We need a servo motor with a planetary gearbox, sold as one unit, for packers who run their own lines and pay for every repair. It drives infeeds, pushers and small gantry axes that start and stop all shift. Plan on 1,500 a year. At the shaft they need 55 N m continuously and 85 N m while accelerating, 257 degrees a second (about 43 rpm) both ways, and 1,720 N of belt pull at the middle of the shaft end. Backlash can be 10 arcmin at most. Nothing hangs on these axes, so they needn't hold with the power off.

It has to drop into existing machines: 60 g6 pilot, four M5 screws on a 68 mm circle, and a 16 k6 x 28 shaft end that starts 20 mm in front of the mounting face, with a 5 mm key and an M5 centre thread. There's 300 mm behind the face, neighbours sit every 85 mm, and the plugs may stand 80 mm above the shaft line. Keep it under 6 kg, because some ride on gantries. It gets hosed down, so IP65. The cabinets have 400 V servo drives with resolver and thermistor inputs. The cables end in M23 plugs, eight-pin power and twelve-pin signal, and come from the output side.

A site fitter should be able to change the resolver or a cable socket with the unit still bolted on, and a workshop should be able to change motor bearings without taking the gears apart. No oil changes. Aim for 600 euros to make. We have lathes, mills, grinders, presses, a hobber, a broach, a winding line and sheet metal, and we can call on foundries, die casters, extruders, forges, moulders, stampers, heat treaters and gear grinders.

## Design

**What the shaft asks of the motor**

The output needs 55 N m at 43 rpm, about 250 W. A motor at 3,000 rpm with a ratio of 70 gives 257 degrees a second. If the gears are 94% efficient, which is an estimate, the motor must give 55 / 70 / 0.94 = 0.84 N m continuously and 1.29 N m at peak. I design it for 1 N m.

One planetary stage of 10 would be simpler, but it needs 5.9 N m from the motor. My motor gives 1 N m from 40 mm of stack at 73 mm width. At the full 85 mm width a stack gives about (85/73)² = 1.36 times as much, so it would still be 173 mm long. The unit would then reach some 360 mm behind the face, and there is room for 300. So there are two stages.

A bought motor with a coupling could fit in the 38 mm that I have left. It adds clamping hubs and a second set of input bearings, which count against the 600 euros. I press the first sun straight into the motor shaft instead. The price is that a replacement rotor must come from us.

**Splitting 70 between two stages**

The 68 mm screw circle leaves room for a ring about 55 mm across. The output stage takes the lower ratio, 7, and the input stage 10. The other way round, the output sun shrinks by a third. Its neck would be about 4.9 mm and see some 360 MPa of shear at 85 N m. With a ratio of 7 the neck is 7.4 mm and sees 12.1 N m, which is 153 MPa.

The output stage has module 0.7 with 12, 29 and 72 teeth, 16 mm wide. The input stage has module 0.4 with 12, 48 and 108 teeth, 8 mm wide. Each has three planets on needles. A pin carries 85 / 3 / 0.0147 = 1,930 N in the output stage and 340 N in the input stage. I estimate 1,270 MPa on the output sun's flanks at 55 N m and 1,390 at 85, against a limit near 1,500. That is the tightest margin in the gears, and it assumes that the planets share evenly. To help them, the input carrier, which holds the output sun, runs in a single ball bearing, so the sun can find its middle.

Helical teeth would run quieter, but a straight ring can be broached in one pull. That serves the price, so the teeth are spur. Suns and planets are 16MnCr5, hobbed, case hardened and ground. The rings are 42CrMo4, nitrided after broaching, because quenching would distort their thin walls.

**Where the backlash goes**

Each output mesh has 0.022 mm of play and the needles 0.005, so the output carrier moves 0.027 / 14.7 rad, or 6.3 arcmin. The input stage has 0.030 and 0.005 mm at 12 mm radius, which is 10 arcmin, divided by 7. The sum is 7.8 arcmin. Planets, pins and cages are sorted by size to hold this.

**Belt pull on a short nose**

The load acts 14 mm in front of the shaft's shoulder. Two preloaded taper roller bearings, 30204 and 32005, stand back to back, so their pressure centres lie 39 mm apart. The front one carries about 3.0 kN and the rear one 1.3 kN. Ball bearings in the same places would span only 30 mm and raise the front load to 3.6 kN.

Shaft and output carrier are one piece of 42CrMo4. At the keyway's inner end, 67 MPa of bending and 117 MPa of torsion combine to about 210 MPa before any notch factor. The nut that sets the preload is also the 30 mm track of the output seal, which saves length in the pilot.

**Iron round the gears, aluminium round the motor**

The output ring is shrunk in with 0.08 mm of interference and must hold 73 N m. An aluminium housing that warms by 60 K would grow about 0.04 mm more than the ring and give up half of that grip. So both gear housings are ductile iron. Sand casting suits 1,500 a year and needs only cheap patterns.

The motor's shields and cover are A356, gravity die cast, for mass and heat flow. The stator housing is sawn from a 6063 extrusion that already has the tie bolts' channels. Castings and an extrusion cut far less metal than solid blocks would, which again serves the price.

**The motor itself**

Nine tooth coils surround a six-pole rotor, 34.6 mm across its band in a 36 mm bore, which leaves 0.7 mm at the magnets' crowns. 1 N m over twice the rotor's volume of 37.6 cm³ is 13 kPa of shear, moderate for a motor without a fan. I estimate 34 W of copper loss at the 1.4 A that 55 N m takes.

The stack has 80 laminations, so a year's run is 120,000 sheets and a progressive die pays. End insulators and lead posts are moulded in PPS for the winding's heat. Six magnets are bonded into pockets of a keyed hexagonal core and banded with glass fibre. Magnets, bearings, seals, resolver, sockets and screws are bought.

**Leads that unplug from the rear**

Two angled M23 sockets sit on top of the rear shield and face the output. Their leads drop through 14 mm ports into a rear compartment. Two moulded posts carry the sockets of the winding and the thermistors through the bulkhead, so no stator lead is threaded. The resolver has its own plug, and earth its own M4 screw. No wire crosses a moving joint.

**Building and repairing it**

The motor is built and run first. The input stage is screwed to it from the front, then the output stage closes over those screws. Oil goes in through the front bearing before the output seal is pressed in. The amount depends on whether the shaft will lie level, down or up, and four 3.5 mm ways join the two stages.

For repairs, four M3 screws free the rear cover and expose the resolver and all plugs. The M23 sockets pull up out of their flanges, whose screws lie beneath them. With the shaft pointing down and the leads unplugged, four tie bolts release the rear shield with the rotor, both motor bearings and the pinion. The gear housings stay closed. Guide rods must keep the magnets off the stator. A new resolver is set to zero in its slotted ears.

**Check against the brief**

- 55 N m continuous: to be tested for heat; it takes 84% of the motor's 1 N m.
- 85 N m accelerating: to be tested; the sun's flanks are the limit. They leave (1,500 / 1,390)² = 1.16 times the load for uneven planets and shock, and those factors have to be worked out first.
- 257 degrees a second: met, at 3,000 rpm.
- 1,720 N on the shaft end: to be tested for fatigue at the keyway, once its notch factor is in the sum; the front bearing carries 3.0 kN.
- Backlash of 10 arcmin: 7.8 calculated, to be measured on each unit.
- Machine interfaces: met, with a 60 g6 pilot, four 5.5 mm holes on 68 mm, and a 16 k6 x 28 shaft end from 20 mm with its 5 mm key and M5 thread.
- Drive and cables: met for 400 V, thermistors, and eight and twelve pins. The buyer must say whether the drives suit a 7 V, 7 kHz resolver.
- Room: met, with 262 of 300 mm behind the face, 73 of 85 mm width and 72 of 80 mm above the shaft line with the caps on; a plug must stay under 29 mm across, the sockets' spacing.
- 6 kg: about 5 kg estimated, to be weighed.
- IP65: to be tested; five O-rings, two gaskets and the output seal close the unit.
- Repairs: met for resolver and motor bearings. How a fitter frees a pressed-in socket has to be settled with its maker.
- No oil changes: filled for life, to be tested.
- 600 euros: not costed; parts, work and tooling have to be added up before release. Broached spur rings, castings, the extruded housing and the pinion without a coupling serve it.

Weak spots: the motor can peak at 3.8 N m, about 250 N m at the output, so the drive must be limited to 2.2 A to protect the gears. At 85 N m the key presses on its hub with 10.6 kN over about 20 x 2 mm, near 270 MPa, so a hub that reverses hard should also clamp. These axes start and stop all shift, so I have to ask the buyer whether the present hubs do. The oil fill ties a unit to its mounting position. Planet pins are pressed in, so a worn gear stage is replaced whole.

design.py (build123d, millimetres) builds the pieces and their assembly, and ends with product, the parts list, where each made piece names the folder of its shop programs. Its other words: bodies: what moves as one, the first standing still; joins: how the copies of a body hold; joints: a tree, each at 0 in the pose drawn; flexible: thin and springy; couples: gears, screws, belts and cables; cables: drawn only; order: each copy with the way it comes from, and how far; show: about six seconds of the product at work; stands: false if it is held, hung or bolted down; mounted: what a wall, door or bench holds; planet: wheels on a carrier; part_of: the larger machine; yearly: how many are made in a year; spec: the ratings, loads, sizes and flows of such a product; drives: what moves each axis; tools: tool points with their payload; tolerances: datums, sizes and fits that matter, by piece. Part 1 of 3:

FILE: design.py
"""Servo gearmotor: a six-pole synchronous motor with resolver, directly on a two-stage planetary gearbox, ratio 70.

In every piece z runs along the shaft toward the rear, and y is up."""

import math
from collections import namedtuple

from build123d import *


# ---- Shop allowances and standard parts
DRAFT = 1  # degrees, outside of castings
POCKET_DRAFT = 2
LEAD = 0.5  # lead-in chamfers
EDGE = 0.3  # broken edges
SLIP, GEAR_SLIP = 0.04, 0.02  # a spigot is so much under its bore; those that centre a sun or the rotor are held to IT6
IN_RING_PRESS, OUT_RING_PRESS, CORE_PRESS, SUN_PRESS = 0.04, 0.08, 0.03, 0.02  # so much over its bore; the suns are knurled as well
J5, K5, K6, N7 = 0.005, 0.008, 0.012, 0.02  # a journal is so much over its bearing, a tight seat so much under it
PIN_PRESS = 0.025  # the hole of a planet's pin is so much under size; a dowel's is H7
SPIGOT_L, REGISTER_L = 4.8, 5
CORD, O_GROOVE_W, O_GROOVE_DEPTH, O_GROOVE_AT = 1.5, 2, 1.2, 1.5  # O-rings
RELIEF_W, RELIEF_DEPTH = 1.5, 0.25  # undercuts at ground shoulders
PITCH = {3: 0.5, 4: 0.7, 5: 0.8}  # ISO metric coarse
CLEAR = {3: 3.4, 4: 4.5, 5: 5.5}  # ISO 273 medium
HEAD = {3: (5.5, 2.5), 4: (7, 3), 5: (8.5, 4)}  # ISO 4762: head diameter, key
POINT = 140  # carbide drills
BALL_6001, BALL_6002 = (12, 28, 8, 17.1), (15, 32, 9, 20.4)  # bore, outside, width, inner ring
# bore, outside, width in all, inner ring, outer ring, corner, roller, rollers, raceway angle, roller lean, apex, apex to roller
TAPER_30204 = (20, 47, 15.25, 14, 12, 1, 6.3, 14, 13.134, 11.067, -77.809, 87.262)
TAPER_32005 = (25, 47, 15, 15, 11.5, 0.6, 5.2, 19, 15.996, 13.995, -65.17, 74.429)
CLIP_T, CLIP_SLOT = 1.2, 1.3  # DIN 472
BORE_CLIP_28, BORE_CLIP_32 = (29.4, 4.8, 2.9, 2, 5.6), (33.7, 5.4, 3.2, 2.5, 6.6)  # groove, lug, back, plier hole, gap
HUB_CLIP_GROOVE, HUB_CLIP_T, HUB_CLIP_SLOT = 14.3, 1, 1.1  # DIN 471 15 x 1
OUTPUT_SEAL, INPUT_SEAL = (30, 47, 7), (12, 22, 7)  # DIN 3760: shaft, bore, width
WAVE_OD, WAVE_ID, WAVE_T, WAVE_HIGH, WAVE_PRESS = 31.6, 26.4, 0.4, 1.6, 0.2  # pressed from 3 mm to 1.6 and 50 N; only the last 0.2 is drawn

# ---- Gearing
PRESSURE_ANGLE, PLANETS, RING_ADDENDUM = 20, 3, 0.75
# Suns and planets are case hardened and their flanks ground; the rings are nitrided, and so keep the shape that the broach gave them
# A sun's hob and its CBN profile wheel are 24 mm across at most, to run out in the neck short of the collar
IN_MODULE, IN_SUN_TEETH, IN_PLANET_TEETH, IN_RING_TEETH, IN_SHIFT, IN_ORBIT = 0.4, 12, 48, 108, 0.4, 12  # the shift is the sun's
OUT_MODULE, OUT_SUN_TEETH, OUT_PLANET_TEETH, OUT_RING_TEETH, OUT_SHIFT, OUT_ORBIT = 0.7, 12, 29, 72, 0.6, 14.7
IN_RATIO, OUT_RATIO = 1 + IN_RING_TEETH / IN_SUN_TEETH, 1 + OUT_RING_TEETH / OUT_SUN_TEETH
IN_THINNING, OUT_THINNING = 0.015, 0.011  # off each tooth as fitted; suns and planets are ground to this, or up to 0.003 thicker
# Lead correction: each flank of a sun falls away by so much toward the driven end, as far as the sun winds up under load.
# The output sun then bears 1270 MPa on the flank at 55 N m and 1390 at 85 N m, and under 350 MPa at the root.
IN_LEAD_CORRECTION, OUT_LEAD_CORRECTION = 0.003, 0.01
IN_FACE, OUT_FACE, FACE_OVER = 8, 16, 1  # suns and rings stand over the planets on each side
IN_SUN_L, OUT_SUN_L = IN_FACE + 2 * FACE_OVER, OUT_FACE + 2 * FACE_OVER
TOOTH_CASE, RACE_CASE = 0.15, 0.45  # depth of the case on the teeth, and in a planet's bore before it is ground
IN_PIN, OUT_PIN = (5, 20), (8, 28)  # the needles' inner raceways: 61 HRC, ground to h4 and Ra 0.2
NEEDLE_D, NEEDLE_PLAY, CAGE_L = 1.5, 0.005, 8  # planets, pins and cages are sorted by size and matched to this play, or up to 0.002 less
PIN_BAND, RACEWAY_BAND, PIN_POSITION = [-0.004, 0], [-0.01, 0], 0.03  # pins and planets' bores before sorting; zone of a pin's hole about its carrier's journals
IN_WASHER_D, OUT_WASHER_D, WASHER_T, END_PLAY = 10, 14, 0.5, 0.1  # DIN 988
IN_CARRIER_D, OUT_CARRIER_D, IN_WINDOW_W, OUT_WINDOW_W, WINDOW_R, WINDOW_FLOOR = 40, 44, 23, 25, 3, 2
IN_RING_D, OUT_RING_D, IN_RING_SHRINK, OUT_RING_SHRINK = 48, 55, 0.02, 0.055  # the fit closes a ring's teeth by so much, and the broach cuts them so much wider
IN_RING_PIN = (2, 12)  # ISO 8734; it stands in the housing, and the ring's groove slides onto it
OUT_RING_PIN, RING_PIN_CIRCLE, RING_PIN_PROUD, RING_PIN_ANGLES = (2.5, 8), 52.3, 2, (90, 210, 330)  # ISO 8734; they stand in the shoulder, in notches of the ring's foot
RING_FOOT_D, RING_FOOT_L, RING_NOTCH = 51.5, 2.5, (2.55, 2.2)
SUN_NECK_L, SUN_NECK_R, SUN_RUN_OUT, SUN_COLLAR_L, KNURL_L = 6, 1.5, 0.35, 2, 5  # the output sun's neck is 7.4 across and bears 153 MPa at 85 N m
IN_SUN_SHANK, OUT_SUN_SHANK, SUN_COLLAR = 6, 9, 2  # the collar is so much wider than the shank
IN_SHANK_L, OUT_SHANK_L = 13, 18  # the pinion's shank ends short of the motor's bearing

# ---- Output housing; z = 0 is the mounting face, IEC B5 style
FLANGE, FLANGE_CORNER, CORNER_R = 65, 3, 2
FLANGE_T, SEAT_T, SEAT_CUTTER, SEAT_CUTTER_W, SEAT_REACH = 6.5, 6, 40, 4, 5.5  # each seat takes an ISO 7089 M5 washer
SEAT_STOCK = 1.6  # cast on behind the flange's corners
MOUNT_CIRCLE, MOUNT_HOLE = 68, 5.5
PILOT_D, PILOT_FIT_L, PILOT_L, NOSE_D, NOSE_CHAMFER = 60, 8, 18, 58.5, 1.5
PILOT_RELIEF_W, PILOT_RELIEF_DEPTH = 2, 0.4
HOUSING_L, REAR_FLANGE_T = 73, 9
FLUTE_R, POCKET_R, POCKET_END, BLEND = 15, 18.5, 23, 1.5
RIB_W, RIB_HIGH, FLANK_ANGLE = 15, 0.9, 10
SEAM_W, SEAM_HIGH, SEAM_AT, SEAM_END = 1, 0.3, 12, 51  # the mould's parting seam along each side rib
JOINT_SQUARE = 56  # corner screws of the gearbox, and tie bolts of the motor
NUT_FACE, NUT_L = -19, 10  # the nut sets the bearings' preload
FRONT_BEARING_AT = NUT_FACE + NUT_L + TAPER_30204[2]  # back of its outer ring
REAR_BEARING_AT, BETWEEN_BEARINGS_D = 21, 41
OUT_STAGE_AT = 57  # middle of the output planets
OUT_RING_END, OUT_RING_L = OUT_STAGE_AT + OUT_SUN_L / 2, 20  # ring and input housing share one bore
OUT_RING_AT = OUT_RING_END - OUT_RING_L

# ---- Output shaft, one piece with its carrier; z = 0 is the mounting face
SHAFT_D, SHAFT_L, SHOULDER_AT, SHOULDER_R = 16, 28, -20, 0.6  # DIN 748, k6; the shoulder's radius is ground with the seat
SHAFT_END = SHOULDER_AT - SHAFT_L
KEY_W, KEY_L, KEY_DEPTH, KEY_BACK, KEY_ANGLE = 5, 25, 3, 1.5, -23  # DIN 6885 A
KEYWAY_W = KEY_W - 0.02  # P9
KEY_AT = SHOULDER_AT - KEY_BACK - KEY_L / 2
CENTRE_THREAD, CENTRE_THREAD_L, CENTRE_DEPTH, CENTRE_CONE = 5, 12.5, 17, 8  # DIN 332 D M5
NUT_THREAD, NUT_PITCH, THREAD_RELIEF_W, THREAD_RELIEF_D = 20, 1, 2, 18.4
NUT_HOLES, NUT_HOLE, NUT_HOLE_DEPTH, NUT_HOLE_CIRCLE, NUT_ANGLE = 4, 2, 3, 25, 20
WAIST_D, JOURNAL_L, BACKING_D, BACKING_L = 22, 15, 32, 2
BACKING_AT = REAR_BEARING_AT + TAPER_32005[2]
FRONT_JOURNAL = (NUT_FACE + NUT_L + 0.5, NUT_FACE + NUT_L + JOURNAL_L + RELIEF_W)
OUT_CARRIER_END, SUN_ROOM_D, SUN_ROOM_AT = OUT_STAGE_AT + OUT_PIN[1] / 2, 12, 47

# ---- Input housing; z = 0 is its front joint face
INPUT_L, INPUT_FLANGE_T, BARREL_D, BARREL_BLEND = 37, 6, 54, 1
MOTOR_FLANGE, MOTOR_FLANGE_CORNER, INPUT_REAR_T = 55, 2.5, 7
MOTOR_CIRCLE, HEAD_BORE, HEAD_DEPTH = 63, 7.5, 4  # sunk motor screws
INPUT_SPIGOT_L, INPUT_RECESS_D = HOUSING_L - OUT_RING_END - 0.2, 45
IN_BEARING_AT, IN_SHOULDER_D, IN_SHOULDER_L, IN_CHAMBER_D = 5, 28, 2, 44.5
IN_STAGE_AT, IN_REGISTER_D = 27, 51  # middle of the input planets
IN_RING_AT, IN_RING_L = IN_STAGE_AT - IN_SUN_L / 2, IN_SUN_L
OIL_WAY, OIL_CIRCLE, OIL_WAYS = 3.5, 40, 4  # join the two stages, however the unit is mounted
HUB_AT, HUB_SHOULDER_D = 1, 18  # input carrier, from the same face

# ---- Front shield; z = 0 is its joint with the gearbox
MOTOR, MOTOR_CORNER = 73, 7.5
SHIELD_L, SHIELD_FLANGE_T, PLATE_AT = 29, 7, 18
NECK_D, NECK_RIM_D, NECK_RIM_L = 49, 58, 2
SHIELD_RECESS_D, SHIELD_RECESS_AT, SEAL_AT, SHAFT_HOLE = 43, 2, 4, 16
FRONT_MOTOR_BEARING_AT, SHIELD_HUB_D, SHIELD_HUB_END = 17, 40, 28
SEAL_TROUGH, BEARING_TROUGH = (29, 39, 11), (SHIELD_HUB_D, 56, 24)  # cored hollows: inner and outer diameter, floor

# ---- Stator housing and stator; z = 0 is the housing's front face
TUBE_L = 74
TUBE_FRONT_BORE, STATOR_D, STATOR_BORE, STACK_AT = 64, 66, 36, 17
SHEET_T, SHEETS, SLOTS, STATOR_ANGLE = 0.5, 80, 9, -30
STACK_L = SHEET_T * SHEETS
STACK_SHRINK = 0.09  # the aluminium housing still grips when it is hot
TOOTH_W, SHOE_AT, YOKE_AT, SLOT_MOUTH, SLOT_R = 6.5, 19.5, 27, 2.5, 0.5
WELD_GROOVE, WELD_ANGLES = 3, (0, 120, 240)  # the stack's seams lie below its fit, each behind a tooth
# 84 turns of 0.4 mm wire fill 40% of a coil side; a lane for the winding needle stays free from the slot's mouth to its floor
NEEDLE_LANE, COIL_END, COIL_R = 2, 5.5, 3.5
# Liner and wedge overlap behind the shoes, and the insulators are thick enough, for 3 mm of creepage from wire to iron
INSULATOR_D, INSULATOR_T, LINER_T, WEDGE_T = 62, 3, 0.25, 0.25
WALL_HIGH, WALL_DRAFT, INNER_WALL, OUTER_WALL = COIL_END + 1, 0.5, (1.3, 10.5), (3.2, 13)  # hold the end turns: thickness, width
POST_POCKET, POST_POCKET_AT = (1.3, 8.2, 6), 28.6  # in each outer wall: across, wide, deep
NOTCH_ANGLE, NOTCH_AT, NOTCH_D, NOTCH_L, NOTCH_PLAY = 90, 26.9, 12, 4, 0.2  # in the housing's shoulder; an insulator's nose clocks the stator in it
COIL_L = STACK_L + 2 * (INSULATOR_T + COIL_END)
COIL_CIRCLE = SHOE_AT + YOKE_AT
BEAD = (5, 3, 2)  # thermistor

# ---- Lead posts and inner connectors; a post's z = 0 is the top of the insulator's wall
POST_ANGLES = (10, 170)  # winding, thermistors
POST_L, POST_W, POST_T, POST_DEPTH, POST_OPEN, POST_TONGUE = 25.5, 10.6, 1.2, 5, 7, (8, 5.5)
POST_BACK = POST_POCKET_AT - POST_T / 2
# Wire-to-wire connectors: ways, pitch, width, depth, socket's length, plug's nose, plug's grip
LEAD_CONNECTOR, RESOLVER_CONNECTOR = (3, 3, POST_W, POST_DEPTH, 9, 6, 6), (6, 1.5, 11, 4, 4.5, 3, 2.5)
SHROUD_T, PLUG_PRESS, SHANK = 0.8, 0.04, (4, 8.1, 6)  # a lead socket's shank lies in its post
RESOLVER_SOCKET_ANGLE, RESOLVER_SOCKET_AT = 160, 15.5

# ---- Rear shield; z = 0 is its front face
REAR_L, PAD_HIGH, PAD_W, PAD_L = 37, 1.5, 56, 30
REAR_RECESS_D, BULKHEAD_T, REAR_NOSE_D, REAR_NOSE_AT = 60, 5, 36, -3
REAR_MOTOR_BEARING_AT, REAR_SHOULDER_D, REAR_SHOULDER_L = 1, 24, 2
ROOM_D, ROOM_TOP, REAR_HUB_D, HUB_END, RIB_END, RIB_T, ROOM_R = 63, 28.5, 43, 26, 27.5, 9, 1.5
RESOLVER_ANGLES, RESOLVER_CIRCLE = (90, 210, 330), 47
EARTH_ANGLE, EARTH_CIRCLE, EARTH_AT, EARTH_TURN = 270, 53, 15, 8
LUG_T, EARTH_WASHER = 0.75, (4.3, 8, 0.5)
POST_WINDOW, POST_WINDOW_AT = (7, 13, 1.5), 26  # across, wide, corner; the lead posts pass the bulkhead here
PORT_D, PORT_FLOOR = 14, 22
TIE_L, TIE_SEAT, TIE_BORE = 110, 28.5, 9.5
RESOLVER_D, RESOLVER_L, RESOLVER_AT, RESOLVER_ROTOR_D, RESOLVER_BORE = 37, 16, 15, 21, 10  # size 15
# Stator, rotor core and resolver rotor are all clocked, to 3 degrees in all; the ears' slots trim the zero by 6 each way
RESOLVER_GAP, RESOLVER_TEETH, EAR_T, EAR_D, EAR_W, EAR_SWING = 0.4, 12, 2, 54, 12, 12

# ---- Rear cover; z = 0 is its joint face
COVER_L, COVER_R = 12, 1.5
COVER_WALL, COVER_ROOM_D, COVER_SCREW_X, COVER_SCREW_Y, COVER_SEAT, COVER_BORE = 4, 58, 31, 20, 5.5, 6

# ---- Angled M23 sockets; the origin is under the middle of the flange
SOCKET_SPACING, SOCKET_AT = 29, 15.5
SOCKET_FLANGE, SOCKET_FLANGE_T, SOCKET_FLANGE_R, SOCKET_HOLES, GASKET_T = 25, 3.5, 2.6, 19.8, 0.5
GASKET_FREE = 0.6  # squeezed by a sixth
SOCKET_NECK_D, SOCKET_COLLAR, SOCKET_SWIVEL_D, SOCKET_HIGH = 22, 7, 18, 20
ELBOW_D, ELBOW_BACK, ELBOW_R, ELBOW_FRONT, SOCKET_BARREL_D, SOCKET_BAND_AT = 26, 12, 6, -14, 25, -28
SOCKET_THREAD, SOCKET_THREAD_AT, SOCKET_MOUTH = 23, -38, -48  # M23 x 1
INSERT_D, INSERT_AT, INSERT_L, CONTACT_L, CONTACT_TAIL = 18, -36, 14, 9, 3
POWER_CONTACTS = [(2, 4.5, a) for a in (315, 45, 135, 225)] + [(1, 6.8, a) for a in (0, 90, 180, 270)]  # diameter, radius, angle
SIGNAL_CONTACTS = [(1, 6, 10 + 40 * k) for k in range(9)] + [(1, 2.3, 90 + 120 * k) for k in range(3)]
CAP_D, CAP_L, CAP_T, CAP_RINGS, CAP_SCALLOP_R, CAP_SCALLOP_DEPTH, CAP_ANGLE = 27, 12, 2.5, (11, 21), 9, 1.2, 140

# ---- Where the sections begin, from the mounting face
AXIS_HIGH = MOTOR / 2
INPUT_AT = HOUSING_L
SHIELD_AT = INPUT_AT + INPUT_L
TUBE_AT = SHIELD_AT + SHIELD_L
REAR_AT = TUBE_AT + TUBE_L
COVER_AT = REAR_AT + REAR_L
PAD_TOP = MOTOR / 2 + PAD_HIGH

# ---- Rotor; z = 0 is the front end of the motor shaft
PINION_AT = INPUT_AT + IN_RING_AT
ROTOR_AT = PINION_AT + IN_SUN_L + SUN_NECK_L + SUN_COLLAR_L
CORE_BORE, CORE_AF, CORE_LAND, POLES = 16, 27, 3, 6  # the core stands out past the magnets, to be drilled for balance
CORE_L = STACK_L + 2 * CORE_LAND
MAGNET_W, MAGNET_D, MAGNET_FLOOR, MAGNET_CROWN, BAND_T = 14, 34, 13, 10, 0.3  # the crown keeps cogging under 1% of the rated torque
MAGNET_POCKET, POCKET_CUTTER = (MAGNET_W + 0.1, STACK_L + 0.2), 5
CORE_KEY_L, CORE_KEYWAY_DEPTH = 40, 2.3  # DIN 6885 A, of the output key's section
TANG_W, TANG_L, TANG_FLOOR, TANG_PLAY = 3, 9, 4, 0.05  # in the resolver rotor's bore; its keyway is in line with the core's
ROTOR_COLLAR_D, ROTOR_NECK_D, ROTOR_THREAD, ROTOR_PITCH, ROTOR_THREAD_L = 19, 15, 8, 1.25, 12
ROTOR_NUT, ROTOR_WASHER = (13, 6.8, 9.2), (8.4, 16, 1.6)  # ISO 7040: flats, thread, height; ISO 7089
ROTOR_CENTRE, ROTOR_KEY, ROTOR_KEY_DEPTH, ROTOR_KEY_HOLE = 4.5, 3, 4.5, (3.1, 6)  # a hexagon key holds the shaft against its nut
FRONT_JOURNAL_AT = SHIELD_AT + FRONT_MOTOR_BEARING_AT - ROTOR_AT
CORE_AT = TUBE_AT + STACK_AT - CORE_LAND - ROTOR_AT
CORE_KEY_AT = CORE_AT + CORE_L - 1 - CORE_KEY_L / 2
REAR_JOURNAL_AT = REAR_AT + REAR_MOTOR_BEARING_AT - ROTOR_AT
SPACER_AT = REAR_JOURNAL_AT + BALL_6001[2]
SPACER_L = REAR_AT + RESOLVER_AT - ROTOR_AT - SPACER_AT
ROTOR_NUT_AT = SPACER_AT + SPACER_L + RESOLVER_L
ROTOR_L = ROTOR_NUT_AT + ROTOR_THREAD_L
TANG_WAY_L = TANG_L + 4
TANG_WAY_AT = ROTOR_NUT_AT + 1.4 - TANG_WAY_L / 2  # it runs out into the thread's relief

# ---- Turned outlines: where they start, then steps of (diameter, up to z, lead-in at its start, at its end)
HOUSING_NOSE = (-PILOT_L, [(NOSE_D, -PILOT_FIT_L, NOSE_CHAMFER), (PILOT_D - 0.02, 0, (PILOT_D - 0.02 - NOSE_D) / 2)])  # g6
HOUSING_BORE = (-PILOT_L, [
    (TAPER_30204[1] - N7, FRONT_BEARING_AT, LEAD), (BETWEEN_BEARINGS_D, REAR_BEARING_AT, EDGE, EDGE), (TAPER_32005[1] - N7, OUT_RING_AT, 0, EDGE),
    (OUT_RING_D, HOUSING_L, 0, LEAD)])
SHAFT_OUTSIDE = (SHAFT_END, [
    (SHAFT_D + 0.01, SHOULDER_AT, LEAD), (NUT_THREAD, FRONT_JOURNAL[0], 0.8), (TAPER_30204[0] + K6, FRONT_JOURNAL[1]), (WAIST_D, REAR_BEARING_AT - 1, EDGE),
    (TAPER_32005[0] + K6, BACKING_AT, 1), (BACKING_D, BACKING_AT + BACKING_L, EDGE), (OUT_CARRIER_D, OUT_CARRIER_END, 1, LEAD)])
NUT_OUTSIDE = (0, [(OUTPUT_SEAL[0], NUT_L, LEAD, LEAD)])
NUT_BORE = (0, [(NUT_THREAD, NUT_L, EDGE, EDGE)])
INPUT_SPIGOT = (-INPUT_SPIGOT_L, [(OUT_RING_D - GEAR_SLIP, 0, LEAD)])
INPUT_BORE = (-INPUT_SPIGOT_L, [
    (INPUT_RECESS_D, 0, EDGE), (BALL_6002[1], IN_BEARING_AT + BALL_6002[2], LEAD), (IN_SHOULDER_D, IN_BEARING_AT + BALL_6002[2] + IN_SHOULDER_L, EDGE, EDGE),
    (IN_CHAMBER_D, IN_RING_AT, 0, EDGE), (IN_RING_D, IN_RING_AT + IN_RING_L, 0, EDGE), (IN_REGISTER_D, INPUT_L, 0, LEAD)])
CARRIER_OUTSIDE = (HUB_AT, [  # the sun swells the hub by a further 0.012
    (BALL_6002[0] + J5, IN_BEARING_AT + BALL_6002[2], LEAD), (HUB_SHOULDER_D, IN_STAGE_AT - IN_PIN[1] / 2), (IN_CARRIER_D, IN_STAGE_AT + IN_PIN[1] / 2, LEAD, LEAD)])
CARRIER_BORE = (HUB_AT, [(OUT_SUN_SHANK, IN_STAGE_AT + IN_PIN[1] / 2, LEAD, LEAD)])
SHIELD_FRONT_SPIGOT = (-SPIGOT_L, [(IN_REGISTER_D - GEAR_SLIP, 0, LEAD)])
SHIELD_REAR_SPIGOT = (SHIELD_L, [(TUBE_FRONT_BORE - GEAR_SLIP, SHIELD_L + SPIGOT_L, 0, LEAD)])
SHIELD_BORE = (-SPIGOT_L, [
    (SHIELD_RECESS_D, SHIELD_RECESS_AT, EDGE), (INPUT_SEAL[1], SEAL_AT + INPUT_SEAL[2], LEAD), (SHAFT_HOLE, FRONT_MOTOR_BEARING_AT - WAVE_HIGH - 1, EDGE, EDGE),
    (WAVE_ID - 1.4, FRONT_MOTOR_BEARING_AT - WAVE_HIGH), (BALL_6002[1], SHIELD_HUB_END, 0, LEAD)])
TUBE_BORE = (0, [(TUBE_FRONT_BORE, STACK_AT, LEAD), (STATOR_D, TUBE_L, 0, LEAD)])
REAR_SPIGOT = (-SPIGOT_L, [(STATOR_D - GEAR_SLIP, 0, LEAD)])
REAR_BORE = (REAR_NOSE_AT, [
    (BALL_6001[1], REAR_MOTOR_BEARING_AT + BALL_6001[2], LEAD), (REAR_SHOULDER_D, REAR_MOTOR_BEARING_AT + BALL_6001[2] + REAR_SHOULDER_L, EDGE, EDGE),
    (RESOLVER_D - 4, RESOLVER_AT - 1), (RESOLVER_D, HUB_END, 0, LEAD), (EAR_D + 1, REAR_L - REGISTER_L), (STATOR_D, REAR_L, 0, LEAD)])
COVER_SPIGOT = (-SPIGOT_L, [(STATOR_D - SLIP, 0, LEAD)])
ROTOR_OUTSIDE = (0, [
    (INPUT_SEAL[0], FRONT_JOURNAL_AT - 1, 0.8), (BALL_6002[0] + K6, FRONT_JOURNAL_AT + BALL_6002[2], LEAD), (ROTOR_COLLAR_D, CORE_AT, EDGE, EDGE),
    (CORE_BORE + CORE_PRESS, CORE_AT + CORE_L, 0, (CORE_BORE + CORE_PRESS - ROTOR_NECK_D) / 2), (ROTOR_NECK_D, REAR_JOURNAL_AT), (BALL_6001[0] + K5, SPACER_AT - 0.5, 0, LEAD),
    (RESOLVER_BORE - 0.03, ROTOR_NUT_AT - 0.5, 0, EDGE), (ROTOR_THREAD, ROTOR_L, 0, 0.8)])
CORE_INSIDE = (0, [(CORE_BORE, CORE_L, LEAD, LEAD)])
SPACER_OUTSIDE = (0, [(ROTOR_NECK_D, SPACER_L, EDGE, EDGE)])
SPACER_BORE = (0, [(RESOLVER_BORE, SPACER_L, EDGE, EDGE)])

# ---- Grooves: (floor diameter, mouth diameter, from z, to z)
PILOT_RELIEF = (PILOT_D - 2 * PILOT_RELIEF_DEPTH, PILOT_D, -PILOT_RELIEF_W, 0)
SHAFT_THREAD_RELIEF = (THREAD_RELIEF_D, NUT_THREAD, FRONT_JOURNAL[0] - THREAD_RELIEF_W, FRONT_JOURNAL[0])
SHAFT_RELIEFS = [(d - 2 * RELIEF_DEPTH, d, z - RELIEF_W, z) for d, z in ((TAPER_30204[0], FRONT_JOURNAL[1]), (TAPER_32005[0], BACKING_AT))]
INPUT_CLIP_GROOVE = (BORE_CLIP_32[0], BALL_6002[1], IN_BEARING_AT - CLIP_SLOT, IN_BEARING_AT)
HUB_GROOVE = (HUB_CLIP_GROOVE, BALL_6002[0], IN_BEARING_AT - HUB_CLIP_SLOT, IN_BEARING_AT)
TUBE_RELIEF = (STATOR_D + 2 * RELIEF_DEPTH, STATOR_D, STACK_AT, STACK_AT + 1)
REAR_CLIP_GROOVE = (BORE_CLIP_28[0], BALL_6001[1], REAR_MOTOR_BEARING_AT - CLIP_SLOT, REAR_MOTOR_BEARING_AT)
ROTOR_FRONT_RELIEF = (BALL_6002[0] - 2 * RELIEF_DEPTH, BALL_6002[0], FRONT_JOURNAL_AT + BALL_6002[2] - RELIEF_W, FRONT_JOURNAL_AT + BALL_6002[2])
ROTOR_REAR_RELIEFS = [
    (CORE_BORE - 2 * RELIEF_DEPTH, CORE_BORE + CORE_PRESS, CORE_AT, CORE_AT + RELIEF_W), (BALL_6001[0] - 2 * RELIEF_DEPTH, BALL_6001[0], REAR_JOURNAL_AT, REAR_JOURNAL_AT + RELIEF_W),
    (ROTOR_THREAD - 1.7, ROTOR_THREAD, ROTOR_NUT_AT - 0.5, ROTOR_NUT_AT - 0.5 + THREAD_RELIEF_W)]


def tan(degrees):
    return math.tan(math.radians(degrees))


def polar(radius, degrees):
    return radius * math.cos(math.radians(degrees)), radius * math.sin(math.radians(degrees))


def corners(x, y=None):
    return [(a * x, b * (y or x)) for a, b in ((1, 1), (-1, 1), (-1, -1), (1, -1))]


# ---- Hole patterns
FLIP = Rot(180, 0, 0)
DIAGONALS = (45, 135, 225, 315)
MOUNT_HOLES = [polar(MOUNT_CIRCLE / 2, a) for a in DIAGONALS]
JOINT_HOLES = corners(JOINT_SQUARE / 2)
MOTOR_HOLES = [polar(MOTOR_CIRCLE / 2, a) for a in DIAGONALS]
COVER_HOLES = corners(COVER_SCREW_X, COVER_SCREW_Y)
RESOLVER_HOLES = [polar(RESOLVER_CIRCLE / 2, a) for a in RESOLVER_ANGLES]
EARTH_HOLE = polar(EARTH_CIRCLE / 2, EARTH_ANGLE)
RING_PIN_HOLES = [polar(RING_PIN_CIRCLE / 2, a) for a in RING_PIN_ANGLES]
OIL_HOLES = [polar(OIL_CIRCLE / 2, 360 * k / OIL_WAYS) for k in range(OIL_WAYS)]
PORTS = [(side * SOCKET_SPACING / 2, SOCKET_AT) for side in (1, -1)]  # x, z: power, signal
SOCKET_SCREWS = [(x + a, z + b) for x, z in PORTS for a, b in corners(SOCKET_HOLES / 2)]
PLANET_ANGLES = [360 * k / PLANETS for k in range(PLANETS)]
COVER_TAP, RESOLVER_TAP, EARTH_TAP, SOCKET_TAP = (3, 7.5, 9), (3, 7, 8.5), (4, 8.5, 10.5), (3, 5.3, 6.3)  # size, thread, hole
OUT_PIN_DEPTH, PINION_HOLE_DEPTH = OUT_PIN[1] + 1, IN_SHANK_L + 2
OUT_DOWEL_DEPTH, IN_DOWEL_DEPTH = OUT_RING_PIN[1] - RING_PIN_PROUD + 0.5, IN_RING_PIN[1] + 0.5


def stepped(outline, inside=False):
    """The (radius, z) corners of a turned outline."""
    z, steps = outline
    points, way = [], 1 if inside else -1
    for d, to, *leads in steps:
        first, last = (*leads, 0, 0)[:2]
        for point in ((d / 2 + way * first, z), (d / 2, z + first), (d / 2, to - last), (d / 2 + way * last, to)):
            if not points or math.dist(point, points[-1]) > 1e-6:
                points.append(point)
        z = to
    return points


def section(*points):
    """A closed half section, to be revolved about z."""
    with BuildSketch(Plane.XZ) as sketch:
        with BuildLine():
            Polyline(*points, close=True)
        make_face()
    return sketch.sketch


def outside(outline):
    points = stepped(outline)
    return section((0, points[0][1]), *points, (0, points[-1][1]))


def inside(outline):
    points = stepped(outline, inside=True)
    return section((0, points[0][1]), *points, (0, points[-1][1]))


def groove(floor, mouth, start, end):
    mouth += math.copysign(0.1, mouth - floor)
    return section((floor / 2, start), (mouth / 2, start), (mouth / 2, end), (floor / 2, end))


def o_groove(bore, face, way):
    """The O-ring groove of a spigot that stands out from a joint face, toward way."""
    return (bore - 2 * O_GROOVE_DEPTH, bore, *sorted((face + way * O_GROOVE_AT, face + way * (O_GROOVE_AT + O_GROOVE_W))))


def centre(d, face, way):
    """A 60 degree centre in a shaft's end face, which goes in toward way."""
    return section((0, face), (d / 2, face), (0, face + way * d / 2 / tan(30)))


def drilled(d, depth, thread=0, thread_depth=0):
    """A blind hole from z = 0 down, with the drill's point and its tapped part."""
    tapped = [(thread / 2, 0), (thread / 2, -thread_depth), (d / 2, -thread_depth)] if thread else [(d / 2, 0)]
    with BuildPart() as hole:
        revolve(section((0, 0), *tapped, (d / 2, -depth), (0, -depth - d / 2 / tan(POINT / 2))), Axis.Z)
    return hole.part


def tapped(size, thread_depth, depth):
    return drilled(size - PITCH[size], depth, size, thread_depth)


def square(width, corner, z=0, draft=0):
    """A square with bevelled corners; with draft its sides lean in from the parting at y = 0."""
    half = width / 2
    side = half - (half - corner) * tan(draft)
    upper = [(side, half - corner), (side - corner, half), (corner - side, half), (-side, half - corner)]
    with BuildSketch(Plane.XY.offset(z)) as sketch:
        Polygon(*[(half, 0)] * bool(draft), *upper, *[(-half, 0)] * bool(draft), *[(-x, -y) for x, y in upper], align=None)
        fillet(sketch.vertices().filter_by(lambda v: abs(v.Y) > 1), CORNER_R)
    return sketch.sketch


def wedge(start, end, reach, draft=DRAFT):
    """A slab from z = start to end at y = +-reach, thicker toward the parting."""
    swell = reach * tan(draft)
    with BuildPart() as slab:
        with BuildSketch(Plane.YZ):
            Polygon((0, start - swell), (2 * reach, start + swell), (2 * reach, end - swell), (0, end + swell), (-2 * reach, end - swell), (-2 * reach, start + swell), align=None)
        extrude(amount=2 * reach, both=True)
    return slab.part


# ---- Gearbox housings
def hollow(sketch, start, end):
    """A cast hollow in the upper half of the output housing, with drafted and blended ends."""
    with BuildPart() as sand:
        extrude(sketch, amount=HOUSING_L)
        split(bisect_by=Plane((0, FLANGE / 2, start), z_dir=(0, tan(DRAFT), 1)), keep=Keep.TOP)
        split(bisect_by=Plane((0, FLANGE / 2, end), z_dir=(0, -tan(DRAFT), 1)), keep=Keep.BOTTOM)
        ends = sand.faces().sort_by(Axis.Z)
        fillet(ends[0].edges() + ends[-1].edges(), BLEND)
    return sand.part


def housing_body(start, end):
    """The output housing as cast: a square bar, fluted at the corners between its two flanges."""
    half, neck = FLANGE / 2, HOUSING_L - REAR_FLANGE_T
    with BuildSketch() as flute:
        with Locations((half, half)):
            Circle(FLUTE_R)
    with BuildSketch() as pocket:
        with Locations((half, half)):
            Circle(POCKET_R)
    with BuildSketch() as flank:
        with Locations(Location((half - RIB_HIGH + 0.2, RIB_W / 2), FLANK_ANGLE)):
            Rectangle(10, half, align=Align.MIN)
        fillet(flank.vertices(), BLEND + 0.3)
    with BuildPart() as quarter:
        extrude(square(FLANGE, FLANGE_CORNER, start, DRAFT), amount=end - start)
        split(bisect_by=Plane.YZ)
        split(bisect_by=Plane.ZX)
        add(hollow(flank.sketch, FLANGE_T, neck), mode=Mode.SUBTRACT)
        add(hollow(flute.sketch, POCKET_END - 4 * BLEND, neck), mode=Mode.SUBTRACT)
        add(hollow(pocket.sketch, SEAT_T + SEAT_STOCK, POCKET_END), mode=Mode.SUBTRACT)
        for z, high, y in ((SEAM_AT, 0, SEAM_W / 4), (SEAM_AT + SEAM_W, SEAM_HIGH, SEAM_W / 2), (SEAM_END - SEAM_W, SEAM_HIGH, SEAM_W / 2), (SEAM_END, 0, SEAM_W / 4)):
            with BuildSketch(Plane.XY.offset(z)):
                Polygon((half - 1, 0), (half - 0.05 + high, 0), (half - 0.1, y), (half - 1, y), align=None)
        loft(ruled=True)
        mirror(about=Plane.YZ)
        mirror(about=Plane.XZ)
    return quarter.part


def make_output_housing():
    with BuildPart() as housing:
        add(housing_body(0, HOUSING_L))
        revolve(outside(HOUSING_NOSE), Axis.Z)
        revolve(groove(*PILOT_RELIEF), Axis.Z, mode=Mode.SUBTRACT)
        revolve(inside(HOUSING_BORE), Axis.Z, mode=Mode.SUBTRACT)
        with BuildSketch(Plane.XY.offset(SEAT_T)):  # screw seats behind the flange
            with PolarLocations(MOUNT_CIRCLE / 2 - SEAT_REACH + SEAT_CUTTER / 2, 4, 45):
                Circle(SEAT_CUTTER / 2)
        extrude(amount=SEAT_CUTTER_W, mode=Mode.SUBTRACT)
        with Locations(*[Pos(*p) * FLIP for p in MOUNT_HOLES]):
            CounterSinkHole(MOUNT_HOLE / 2, MOUNT_HOLE / 2 + EDGE, FLANGE_T, 90)
        with BuildSketch(Plane.XY.offset(HOUSING_L)):
            with Locations(*JOINT_HOLES):
                Circle(4 / 2)
        extrude(amount=-REAR_FLANGE_T - 1, mode=Mode.SUBTRACT)
        with Locations(*[(x, y, OUT_RING_AT) for x, y in RING_PIN_HOLES]):
            add(drilled(OUT_RING_PIN[0], OUT_DOWEL_DEPTH), mode=Mode.SUBTRACT)
    return housing.part


def make_input_housing():
    waist_end = INPUT_L - INPUT_REAR_T
    with BuildSketch(Plane.XZ) as waist:
        with Locations((BARREL_D / 2, INPUT_FLANGE_T)):
            Rectangle(FLANGE / 2, waist_end - INPUT_FLANGE_T, align=Align.MIN)
        fillet(waist.vertices(), BARREL_BLEND)
    with BuildPart() as housing:
        extrude(square(FLANGE, FLANGE_CORNER, 0, DRAFT), amount=INPUT_L / 2)
        extrude(square(MOTOR_FLANGE, MOTOR_FLANGE_CORNER, INPUT_L / 2, DRAFT), amount=INPUT_L / 2)
        revolve(waist.sketch, Axis.Z, mode=Mode.SUBTRACT)
        revolve(outside(INPUT_SPIGOT), Axis.Z)
        revolve(groove(*o_groove(OUT_RING_D, 0, -1)), Axis.Z, mode=Mode.SUBTRACT)
        revolve(inside(INPUT_BORE), Axis.Z, mode=Mode.SUBTRACT)
        revolve(groove(*INPUT_CLIP_GROOVE), Axis.Z, mode=Mode.SUBTRACT)
        with BuildSketch():
            with Locations(*JOINT_HOLES):
                Circle(CLEAR[4] / 2)
        extrude(amount=INPUT_FLANGE_T, mode=Mode.SUBTRACT)
        with Locations(*[Pos(*p) * FLIP for p in MOTOR_HOLES]):  # the motor screws go in through the front flange
            CounterBoreHole(CLEAR[4] / 2, HEAD_BORE / 2, waist_end + HEAD_DEPTH, INPUT_L)
        with Locations((0, IN_RING_D / 2, IN_RING_AT + IN_RING_L)):
            add(drilled(IN_RING_PIN[0], IN_DOWEL_DEPTH), mode=Mode.SUBTRACT)
        with BuildSketch():
            with Locations(*OIL_HOLES):
                Circle(OIL_WAY / 2)
        extrude(amount=IN_RING_AT, mode=Mode.SUBTRACT)
    return housing.part


# ---- Gears
Wheel = namedtuple("Wheel", "module teeth shift thinning root tip")  # a ring is given as the wheel that would fill it


def involute(cosine):
    return math.tan(math.acos(cosine)) - math.acos(cosine)


def stage_wheels(module, sun_teeth, planet_teeth, ring_teeth, sun_shift, orbit, thinning):
    """Sun, planet and ring, shifted so that both meshes close at the planets' orbit."""
    cosine = math.cos(math.radians(PRESSURE_ANGLE))

    def shifts(teeth):
        return teeth * (involute(cosine * module * teeth / 2 / orbit) - involute(cosine)) / 2 / tan(PRESSURE_ANGLE)

    planet_shift = shifts(sun_teeth + planet_teeth) - sun_shift
    sun_root, planet_root = module * (sun_teeth / 2 + sun_shift - 1.25), module * (planet_teeth / 2 + planet_shift - 1.25)
    sun_tip, planet_tip = orbit - planet_root - module / 4, orbit - sun_root - module / 4
    return (Wheel(module, sun_teeth, sun_shift, thinning, sun_root, sun_tip), Wheel(module, planet_teeth, planet_shift, thinning, planet_root, planet_tip),
            Wheel(module, ring_teeth, planet_shift + shifts(ring_teeth - planet_teeth), -thinning, orbit + planet_root + module * (1.25 - RING_ADDENDUM), orbit + planet_tip + module / 4))


IN_SUN, IN_PLANET, IN_RING = stage_wheels(IN_MODULE, IN_SUN_TEETH, IN_PLANET_TEETH, IN_RING_TEETH, IN_SHIFT, IN_ORBIT, IN_THINNING)
OUT_SUN, OUT_PLANET, OUT_RING = stage_wheels(OUT_MODULE, OUT_SUN_TEETH, OUT_PLANET_TEETH, OUT_RING_TEETH, OUT_SHIFT, OUT_ORBIT, OUT_THINNING)


def flank_points(wheel, count):
    """(radius, angle from the tooth's middle) along an involute flank, from root to tip."""
    pitch = wheel.module * wheel.teeth / 2
    base = pitch * math.cos(math.radians(PRESSURE_ANGLE))
    half = (wheel.module * (math.pi / 2 + 2 * wheel.shift * tan(PRESSURE_ANGLE)) - wheel.thinning) / (2 * pitch)
    low = max(wheel.root, base)
    radii = [low + (wheel.tip - low) * k / (count - 1) for k in range(count)]
    flank = [(r, math.degrees(half + involute(base / pitch) - involute(base / r))) for r in radii]
    return [(wheel.root, flank[0][1])] * (wheel.root < base) + flank


def toothed(wheel, count=3):
    """A wheel's outline, with a tooth on +x; a flank is an arc, or a spline through more points."""
    flank, step = flank_points(wheel, count), 360 / wheel.teeth
    edges = []
    for k in range(wheel.teeth):
        rise, fall = ([Vector(polar(r, k * step + side * a)) for r, a in flank] for side in (-1, 1))
        for side in (rise, fall):
            edges.append(Edge.make_three_point_arc(*side[-3:]) if count == 3 else Edge.make_spline(side[-count:], parameters=list(range(count))))
            if len(flank) > count:
                edges.append(Edge.make_line(*side[:2]))
        edges += [Edge.make_three_point_arc(rise[-1], polar(wheel.tip, k * step), fall[-1]),
                  Edge.make_three_point_arc(fall[0], polar(wheel.root, (k + 0.5) * step), polar(wheel.root, (k + 1) * step - flank[0][1]))]
    return Face(Wire(edges))


OUT_RING_OUTSIDE = (0, [(OUT_RING_D + OUT_RING_PRESS, OUT_RING_L, LEAD, EDGE)])
OUT_RING_BORE = (0, [(RING_FOOT_D, RING_FOOT_L), (2 * OUT_RING.root, OUT_RING_L, 0, LEAD)])
IN_RING_OUTSIDE = (0, [(IN_RING_D + IN_RING_PRESS, IN_RING_L, LEAD, EDGE)])
IN_RING_BORE = (0, [(2 * IN_RING.root, IN_RING_L, 0, LEAD)])


def ring_gear(wheel, outer, inner):
    """The teeth are chamfered at the rear, where the planets come in."""
    with BuildPart() as ring:
        revolve(outside(outer), Axis.Z)
        revolve(inside(inner), Axis.Z, mode=Mode.SUBTRACT)
        extrude(toothed(wheel._replace(root=wheel.root - 0.01)), amount=outer[1][-1][1], dir=(0, 0, 1), mode=Mode.SUBTRACT)
    return ring.part


def make_output_ring():
    with BuildPart() as ring:
        add(ring_gear(OUT_RING, OUT_RING_OUTSIDE, OUT_RING_BORE))
        with BuildSketch():
            with PolarLocations(RING_PIN_CIRCLE / 2, len(RING_PIN_ANGLES), RING_PIN_ANGLES[0]):
                Rectangle(2 * RING_NOTCH[0], RING_NOTCH[0])
        extrude(amount=RING_NOTCH[1], mode=Mode.SUBTRACT)
    return ring.part


def make_input_ring():
    with BuildPart() as ring:
        add(ring_gear(IN_RING, IN_RING_OUTSIDE, IN_RING_BORE))
        with BuildSketch():
            with Locations((0, IN_RING_D / 2)):
                Circle(IN_RING_PIN[0] / 2)
        extrude(amount=IN_RING_L, mode=Mode.SUBTRACT)
    return ring.part


def planet_outside(wheel, face):
    return (0, [(2 * wheel.tip, face, EDGE, EDGE)])


def planet_bore(pin, face):
    return (0, [(pin[0] + 2 * NEEDLE_D + NEEDLE_PLAY, face, 0.2, 0.2)])  # the needles' raceway


def planet(wheel, face, pin):
    with BuildPart() as part:
        revolve(outside(planet_outside(wheel, face)), Axis.Z)
        extrude(toothed(wheel._replace(tip=wheel.tip + 0.01)), amount=face, dir=(0, 0, 1), mode=Mode.INTERSECT)
        revolve(inside(planet_bore(pin, face)), Axis.Z, mode=Mode.SUBTRACT)
    return part.part


def make_output_planet():
    return planet(OUT_PLANET, OUT_FACE, OUT_PIN)


def make_input_planet():
    return planet(IN_PLANET, IN_FACE, IN_PIN)


def pin_outside(d, length):
    return (0, [(d, length, EDGE, EDGE)])


def planet_pin(pin):
    with BuildPart() as part:
        revolve(outside(pin_outside(*pin)), Axis.Z)
    return part.part


def make_output_pin():
    return planet_pin(OUT_PIN)


def make_input_pin():
    return planet_pin(IN_PIN)


def sun_outside(wheel, length, shank, shank_length):
    """Teeth and neck, a stop collar, and the shank, which is knurled behind the collar."""
    collar = length + SUN_NECK_L
    return (0, [(2 * wheel.tip, collar, LEAD), (shank + SUN_COLLAR, collar + SUN_COLLAR_L), (shank + SUN_PRESS, collar + SUN_COLLAR_L + shank_length, 0, LEAD)])


def sun_neck(wheel, length):
    """Where the hob runs out, with a full radius at each end: diameter, from z, to z."""
    return 2 * wheel.root - 0.1, length + SUN_RUN_OUT - SUN_NECK_R, length + SUN_NECK_L


def sun(wheel, length, shank, shank_length, correction):
    neck, start, end = sun_neck(wheel, length)
    flanks = []
    for z in (-0.5, length / 2, length + 0.1):
        fall = correction * ((z - FACE_OVER) / (length - 2 * FACE_OVER)) ** 2
        flanks.append(Pos(0, 0, z) * toothed(wheel._replace(thinning=wheel.thinning + 2 * fall, tip=wheel.tip + 0.02), 7))
    with BuildPart() as gaps:
        Cylinder(wheel.tip + 1, length, align=(Align.CENTER, Align.CENTER, Align.MIN))
        loft(flanks, mode=Mode.SUBTRACT)
    with BuildPart() as pinion:
        revolve(outside(sun_outside(wheel, length, shank, shank_length)), Axis.Z)
        with BuildSketch(Plane.XZ):
            with Locations((neck / 2, start)):
                RectangleRounded(shank, end - start, SUN_NECK_R, align=Align.MIN)
        revolve(axis=Axis.Z, mode=Mode.SUBTRACT)
        add(gaps.part, mode=Mode.SUBTRACT)
    return pinion.part


def make_output_sun():
    return sun(OUT_SUN, OUT_SUN_L, OUT_SUN_SHANK, OUT_SHANK_L, OUT_LEAD_CORRECTION)


def make_input_sun():
    return sun(IN_SUN, IN_SUN_L, IN_SUN_SHANK, IN_SHANK_L, IN_LEAD_CORRECTION)


def window_length(face):
    return face + 2 * (WASHER_T + END_PLAY)


def window(carrier_d, width, middle, face):
    """A planet's window in a carrier, open toward +x."""
    with BuildPart() as room:
        with BuildSketch(Plane.YZ.offset(WINDOW_FLOOR)):
            with Locations((0, middle)):
                RectangleRounded(width, window_length(face), WINDOW_R)
        extrude(amount=carrier_d / 2)
    return room.part


def make_output_shaft():
    with BuildPart() as shaft:
        revolve(outside(SHAFT_OUTSIDE), Axis.Z)
        fillet(shaft.edges().filter_by(GeomType.CIRCLE).sort_by_distance((0, 0, SHOULDER_AT))[0], SHOULDER_R)
        for relief in (SHAFT_THREAD_RELIEF, *SHAFT_RELIEFS):
            revolve(groove(*relief), Axis.Z, mode=Mode.SUBTRACT)
        with Locations(Plane((0, 0, SHAFT_END), z_dir=(0, 0, -1))):
            add(tapped(CENTRE_THREAD, CENTRE_THREAD_L, CENTRE_DEPTH), mode=Mode.SUBTRACT)
        revolve(centre(CENTRE_CONE, SHAFT_END, 1), Axis.Z, mode=Mode.SUBTRACT)
        with BuildSketch(Plane.YZ.offset(SHAFT_D / 2 - KEY_DEPTH)):
            with Locations((0, KEY_AT)):
                SlotOverall(KEY_L, KEYWAY_W, rotation=90)
        extrude(amount=KEY_DEPTH, mode=Mode.SUBTRACT)
        with Locations((0, 0, OUT_CARRIER_END)):
            add(drilled(SUN_ROOM_D, OUT_CARRIER_END - SUN_ROOM_AT), mode=Mode.SUBTRACT)
            with PolarLocations(OUT_ORBIT, PLANETS):
                add(drilled(OUT_PIN[0] - PIN_PRESS, OUT_PIN_DEPTH), mode=Mode.SUBTRACT)
        with PolarLocations(0, PLANETS):
            add(window(OUT_CARRIER_D, OUT_WINDOW_W, OUT_STAGE_AT, OUT_FACE), mode=Mode.SUBTRACT)
    return shaft.part


def make_input_carrier():
    with BuildPart() as carrier:
        revolve(outside(CARRIER_OUTSIDE), Axis.Z)
        revolve(inside(CARRIER_BORE), Axis.Z, mode=Mode.SUBTRACT)
        revolve(groove(*HUB_GROOVE), Axis.Z, mode=Mode.SUBTRACT)
        with Locations((0, 0, IN_STAGE_AT)):
            with PolarLocations(IN_ORBIT, PLANETS):
                Cylinder((IN_PIN[0] - PIN_PRESS) / 2, IN_PIN[1], mode=Mode.SUBTRACT)
        with PolarLocations(0, PLANETS):
            add(window(IN_CARRIER_D, IN_WINDOW_W, IN_STAGE_AT, IN_FACE), mode=Mode.SUBTRACT)
    return carrier.part


def make_shaft_nut():
    with BuildPart() as nut:
        revolve(outside(NUT_OUTSIDE), Axis.Z)
        revolve(inside(NUT_BORE), Axis.Z, mode=Mode.SUBTRACT)
        with Locations(Plane((0, 0, 0), x_dir=(1, 0, 0), z_dir=(0, 0, -1))):
            with PolarLocations(NUT_HOLE_CIRCLE / 2, NUT_HOLES):
                add(drilled(NUT_HOLE, NUT_HOLE_DEPTH), mode=Mode.SUBTRACT)  # for a face spanner
    return nut.part


# ---- Motor housings
def shield_body(start, end):
    """The front shield as cast: flange, conical waist and plate."""
    rim = PLATE_AT - NECK_RIM_L
    with BuildSketch(Plane.XZ) as neck:
        Polygon((0, start + 2), (NECK_D / 2, start + 2), (NECK_D / 2, SHIELD_FLANGE_T + 2), (NECK_RIM_D / 2, rim), (NECK_RIM_D / 2, PLATE_AT + 2), (0, PLATE_AT + 2), align=None)
    with BuildPart() as shield:
        extrude(square(MOTOR_FLANGE, MOTOR_FLANGE_CORNER, start, DRAFT), amount=PLATE_AT / 2 - start)
        extrude(square(MOTOR, MOTOR_CORNER, PLATE_AT - 2, DRAFT), amount=end - PLATE_AT + 2)
        add(wedge(start - 5, SHIELD_FLANGE_T, MOTOR_FLANGE / 2) + wedge(PLATE_AT + 0.3, end + 5, MOTOR / 2), mode=Mode.INTERSECT)
        revolve(neck.sketch, Axis.Z)
    return shield.part


def trough(inner, outer, floor, end):
    """A cored hollow round a hub, open at z = end."""
    lean = abs(end - floor) * tan(POCKET_DRAFT)
    with BuildSketch(Plane.XZ) as sketch:
        Polygon((inner / 2, floor), (outer / 2, floor), (outer / 2 + lean, end), (inner / 2 - lean, end), align=None)
        fillet(sketch.vertices().filter_by(lambda v: abs(v.Y - floor) < 0.1), ROOM_R)
    return sketch.sketch

def make_front_shield():
    end = SHIELD_L + SPIGOT_L
    with BuildPart() as shield:
        add(shield_body(0, SHIELD_L))
        revolve(outside(SHIELD_FRONT_SPIGOT), Axis.Z)
        revolve(outside(SHIELD_REAR_SPIGOT), Axis.Z)
        revolve(groove(*o_groove(IN_REGISTER_D, 0, -1)), Axis.Z, mode=Mode.SUBTRACT)
        revolve(groove(*o_groove(TUBE_FRONT_BORE, SHIELD_L, 1)), Axis.Z, mode=Mode.SUBTRACT)
        revolve(trough(*SEAL_TROUGH, 0), Axis.Z, mode=Mode.SUBTRACT)
        revolve(trough(*BEARING_TROUGH, end), Axis.Z, mode=Mode.SUBTRACT)
        revolve(inside((SHIELD_HUB_END, [(SHIELD_HUB_D + 2, end)])), Axis.Z, mode=Mode.SUBTRACT)
        revolve(inside(SHIELD_BORE), Axis.Z, mode=Mode.SUBTRACT)
        with BuildSketch():
            with Locations(*MOTOR_HOLES):
                Circle(4 / 2)
        extrude(amount=SHIELD_FLANGE_T + 1, mode=Mode.SUBTRACT)
        with BuildSketch(Plane.XY.offset(SHIELD_L)):
            with Locations(*JOINT_HOLES):
                Circle(5 / 2)
        extrude(amount=PLATE_AT - SHIELD_L - 1, mode=Mode.SUBTRACT)
    return shield.part


def make_stator_housing():
    with BuildPart() as tube:
        extrude(square(MOTOR, MOTOR_CORNER), amount=TUBE_L)
        revolve(inside(TUBE_BORE), Axis.Z, mode=Mode.SUBTRACT)
        revolve(groove(*TUBE_RELIEF), Axis.Z, mode=Mode.SUBTRACT)
        with BuildSketch(Plane.XY.offset(STACK_AT + LEAD)):
            with Locations(polar(NOTCH_AT, NOTCH_ANGLE)):
                Circle(NOTCH_D / 2)
        extrude(amount=-NOTCH_L, mode=Mode.SUBTRACT)
        with BuildSketch():
            with Locations(*JOINT_HOLES):
                Circle(CLEAR[5] / 2)
        extrude(amount=TUBE_L, mode=Mode.SUBTRACT)
    return tube.part


def drafted_square(width, start, end):
    """A bevelled square block that is width wide at z = 0 and narrows to the rear."""
    with BuildPart() as block:
        extrude(square(width - 2 * start * tan(DRAFT), MOTOR_CORNER, start), amount=end - start, taper=DRAFT)
    return block.part


def rear_room(end):
    """The cored compartment of the rear shield, round the resolver's hub and its ribs, open at z = end."""
    floor, swell = Plane.XY.offset(BULKHEAD_T), lambda z: (z - BULKHEAD_T) * tan(POCKET_DRAFT)
    shrunk = swell(REAR_L - REGISTER_L)
    with BuildPart() as room:
        with BuildSketch(floor):
            Circle(ROOM_D / 2 - shrunk)
            with Locations((0, ROOM_TOP - shrunk)):
                Rectangle(ROOM_D, ROOM_D, align=(Align.CENTER, Align.MIN), mode=Mode.SUBTRACT)
        extrude(amount=end - BULKHEAD_T, taper=-POCKET_DRAFT)
        with BuildSketch(floor):
            Circle(REAR_HUB_D / 2 + swell(RIB_END))
        extrude(amount=RIB_END - BULKHEAD_T, taper=POCKET_DRAFT, mode=Mode.SUBTRACT)
        for angle, top in [(a, RIB_END) for a in RESOLVER_ANGLES] + [(EARTH_ANGLE, EARTH_AT)]:
            with BuildSketch(floor):
                with PolarLocations(ROOM_D / 2 - 5, 1, angle):
                    Rectangle(20, RIB_T + 2 * swell(top))
            extrude(amount=top - BULKHEAD_T, taper=POCKET_DRAFT, mode=Mode.SUBTRACT)
    return room.part


def rear_body(start, end, top):
    """The rear shield's outside as cast, with the pad for the sockets."""
    with BuildPart() as body:
        add(drafted_square(MOTOR, start, end))
        with BuildSketch(Plane.XY.offset(start)):
            with Locations((0, top)):
                Rectangle(PAD_W, 6, align=(Align.CENTER, Align.MAX))
        extrude(amount=PAD_L - start, taper=DRAFT)
    return body.part


def make_rear_shield():
    pad = Plane((0, PAD_TOP, 0), x_dir=(1, 0, 0), z_dir=(0, 1, 0))
    with BuildPart() as shield:
        add(rear_body(0, REAR_L, PAD_TOP + 1.5))
        split(bisect_by=pad, keep=Keep.BOTTOM)
        revolve(outside(REAR_SPIGOT), Axis.Z)
        revolve(groove(*o_groove(STATOR_D, 0, -1)), Axis.Z, mode=Mode.SUBTRACT)
        lean = SPIGOT_L * tan(POCKET_DRAFT)
        revolve(section((0, -SPIGOT_L), (REAR_RECESS_D / 2 + lean, -SPIGOT_L), (REAR_RECESS_D / 2, 0), (REAR_NOSE_D / 2 + lean, 0), (REAR_NOSE_D / 2, REAR_NOSE_AT), (0, REAR_NOSE_AT)), Axis.Z, mode=Mode.SUBTRACT)
        add(rear_room(REAR_L), mode=Mode.SUBTRACT)
        revolve(inside(REAR_BORE), Axis.Z, mode=Mode.SUBTRACT)
        revolve(groove(*REAR_CLIP_GROOVE), Axis.Z, mode=Mode.SUBTRACT)
        with Locations(*[(x, y, REAR_L) for x, y in JOINT_HOLES]):
            CounterBoreHole(CLEAR[5] / 2, TIE_BORE / 2, REAR_L - TIE_SEAT, REAR_L)
        with BuildSketch():
            with Locations(*[Location(polar(POST_WINDOW_AT, a), a) for a in POST_ANGLES]):
                RectangleRounded(*POST_WINDOW)
        extrude(amount=BULKHEAD_T, mode=Mode.SUBTRACT)
        for holes, z, tap in ((COVER_HOLES, REAR_L, COVER_TAP), (RESOLVER_HOLES, HUB_END, RESOLVER_TAP), ([EARTH_HOLE], EARTH_AT, EARTH_TAP)):
            with Locations(*[(x, y, z) for x, y in holes]):
                add(tapped(*tap), mode=Mode.SUBTRACT)
        with BuildSketch(pad):
            with Locations(*[(x, -z) for x, z in PORTS]):
                Circle(PORT_D / 2)
        extrude(amount=PORT_FLOOR - PAD_TOP, mode=Mode.SUBTRACT)
        with Locations(*[pad.location * Pos(x, -z) for x, z in SOCKET_SCREWS]):
            add(tapped(*SOCKET_TAP), mode=Mode.SUBTRACT)
    return shield.part


def cover_body(start):
    with BuildPart() as body:
        add(drafted_square(MOTOR - 1, start, COVER_L))
        fillet(body.faces().sort_by(Axis.Z)[-1].edges(), COVER_R)
    return body.part


def cover_room(start):
    floor = COVER_L - COVER_WALL
    with BuildSketch(Plane.XZ) as sketch:
        Polygon((0, start), (COVER_ROOM_D / 2 + (floor - start) * tan(POCKET_DRAFT), start), (COVER_ROOM_D / 2, floor), (0, floor), align=None)
        fillet(sketch.vertices().group_by(Axis.Y)[-1].sort_by(Axis.X)[-1], 2 * ROOM_R)
    return sketch.sketch


def make_rear_cover():
    with BuildPart() as cover:
        add(cover_body(0))
        revolve(outside(COVER_SPIGOT), Axis.Z)
        revolve(groove(*o_groove(STATOR_D, 0, -1)), Axis.Z, mode=Mode.SUBTRACT)
        revolve(cover_room(-SPIGOT_L), Axis.Z, mode=Mode.SUBTRACT)
        with Locations(*[(x, y, COVER_L) for x, y in COVER_HOLES]):
            CounterBoreHole(CLEAR[3] / 2, COVER_BORE / 2, COVER_L - COVER_SEAT, COVER_L)
    return cover.part


# ---- Stator and rotor
def slot_points(inset=0, mouth=SLOT_MOUTH):
    """One side of the slot that lies on +x, from the shoe's tip along shoe, tooth and yoke."""
    half = 180 / SLOTS
    shoe, yoke, flank = SHOE_AT + inset, YOKE_AT - inset, TOOTH_W / 2 + inset
    tip = shoe * tan(half) - mouth / 2 / math.cos(math.radians(half))
    beside_tooth = [(shoe, tip), (shoe, flank), (yoke, flank), (yoke, yoke * tan(half))]
    return [tuple(Vector(x, y).rotate(Axis.Z, -half))[:2] for x, y in beside_tooth]


def slot_outline():
    side = [(STATOR_BORE / 2 - 1, -SLOT_MOUTH / 2), *slot_points()]
    return side + [(x, -y) for x, y in side[-2::-1]]


def stator_plate(d, thickness, draft=0):
    with BuildSketch() as slot:
        Polygon(*slot_outline(), align=None)
        fillet(slot.vertices().filter_by(lambda v: abs(v.Y) > SLOT_MOUTH), SLOT_R)
    with BuildPart() as plate:
        with BuildSketch():
            Circle(d / 2)
            Circle(STATOR_BORE / 2, mode=Mode.SUBTRACT)
            with PolarLocations(0, SLOTS, 180 / SLOTS):
                add(slot.sketch, mode=Mode.SUBTRACT)
        extrude(amount=thickness, taper=draft)
    return plate.part


def make_lamination():
    with BuildPart() as sheet:
        add(stator_plate(STATOR_D + STACK_SHRINK, SHEET_T))
        with BuildSketch():
            with Locations(*[polar(STATOR_D / 2, a) for a in WELD_ANGLES]):
                Circle(WELD_GROOVE / 2)
        extrude(amount=SHEET_T, mode=Mode.SUBTRACT)
    return sheet.part


def make_end_insulator():
    """z = 0 lies on the stack. Each tooth has an inner and an outer wall for its end turns."""
    top, walls = Plane.XY.offset(INSULATOR_T), []
    for x, size in ((SHOE_AT - 0.05 - INNER_WALL[0] / 2, INNER_WALL), (YOKE_AT + 0.05 + OUTER_WALL[0] / 2, OUTER_WALL)):
        with BuildSketch(top) as wall:
            with PolarLocations(x, SLOTS):
                RectangleRounded(*size, SLOT_R)
        walls.append(wall.sketch)
    with BuildPart() as insulator:
        add(stator_plate(INSULATOR_D, INSULATOR_T, WALL_DRAFT))
        with BuildSketch():
            with Locations((NOTCH_AT, 0)):
                Circle(NOTCH_D / 2 - NOTCH_PLAY)
            Circle(INSULATOR_D / 2 - 1, mode=Mode.SUBTRACT)
        extrude(amount=INSULATOR_T, taper=WALL_DRAFT)
        for wall in walls:
            extrude(wall, amount=WALL_HIGH, taper=WALL_DRAFT)
        with BuildSketch(top.offset(WALL_HIGH)):
            with PolarLocations(POST_POCKET_AT, SLOTS):
                Rectangle(*POST_POCKET[:2])
        extrude(amount=-POST_POCKET[2], taper=WALL_DRAFT, mode=Mode.SUBTRACT)
    return insulator.part
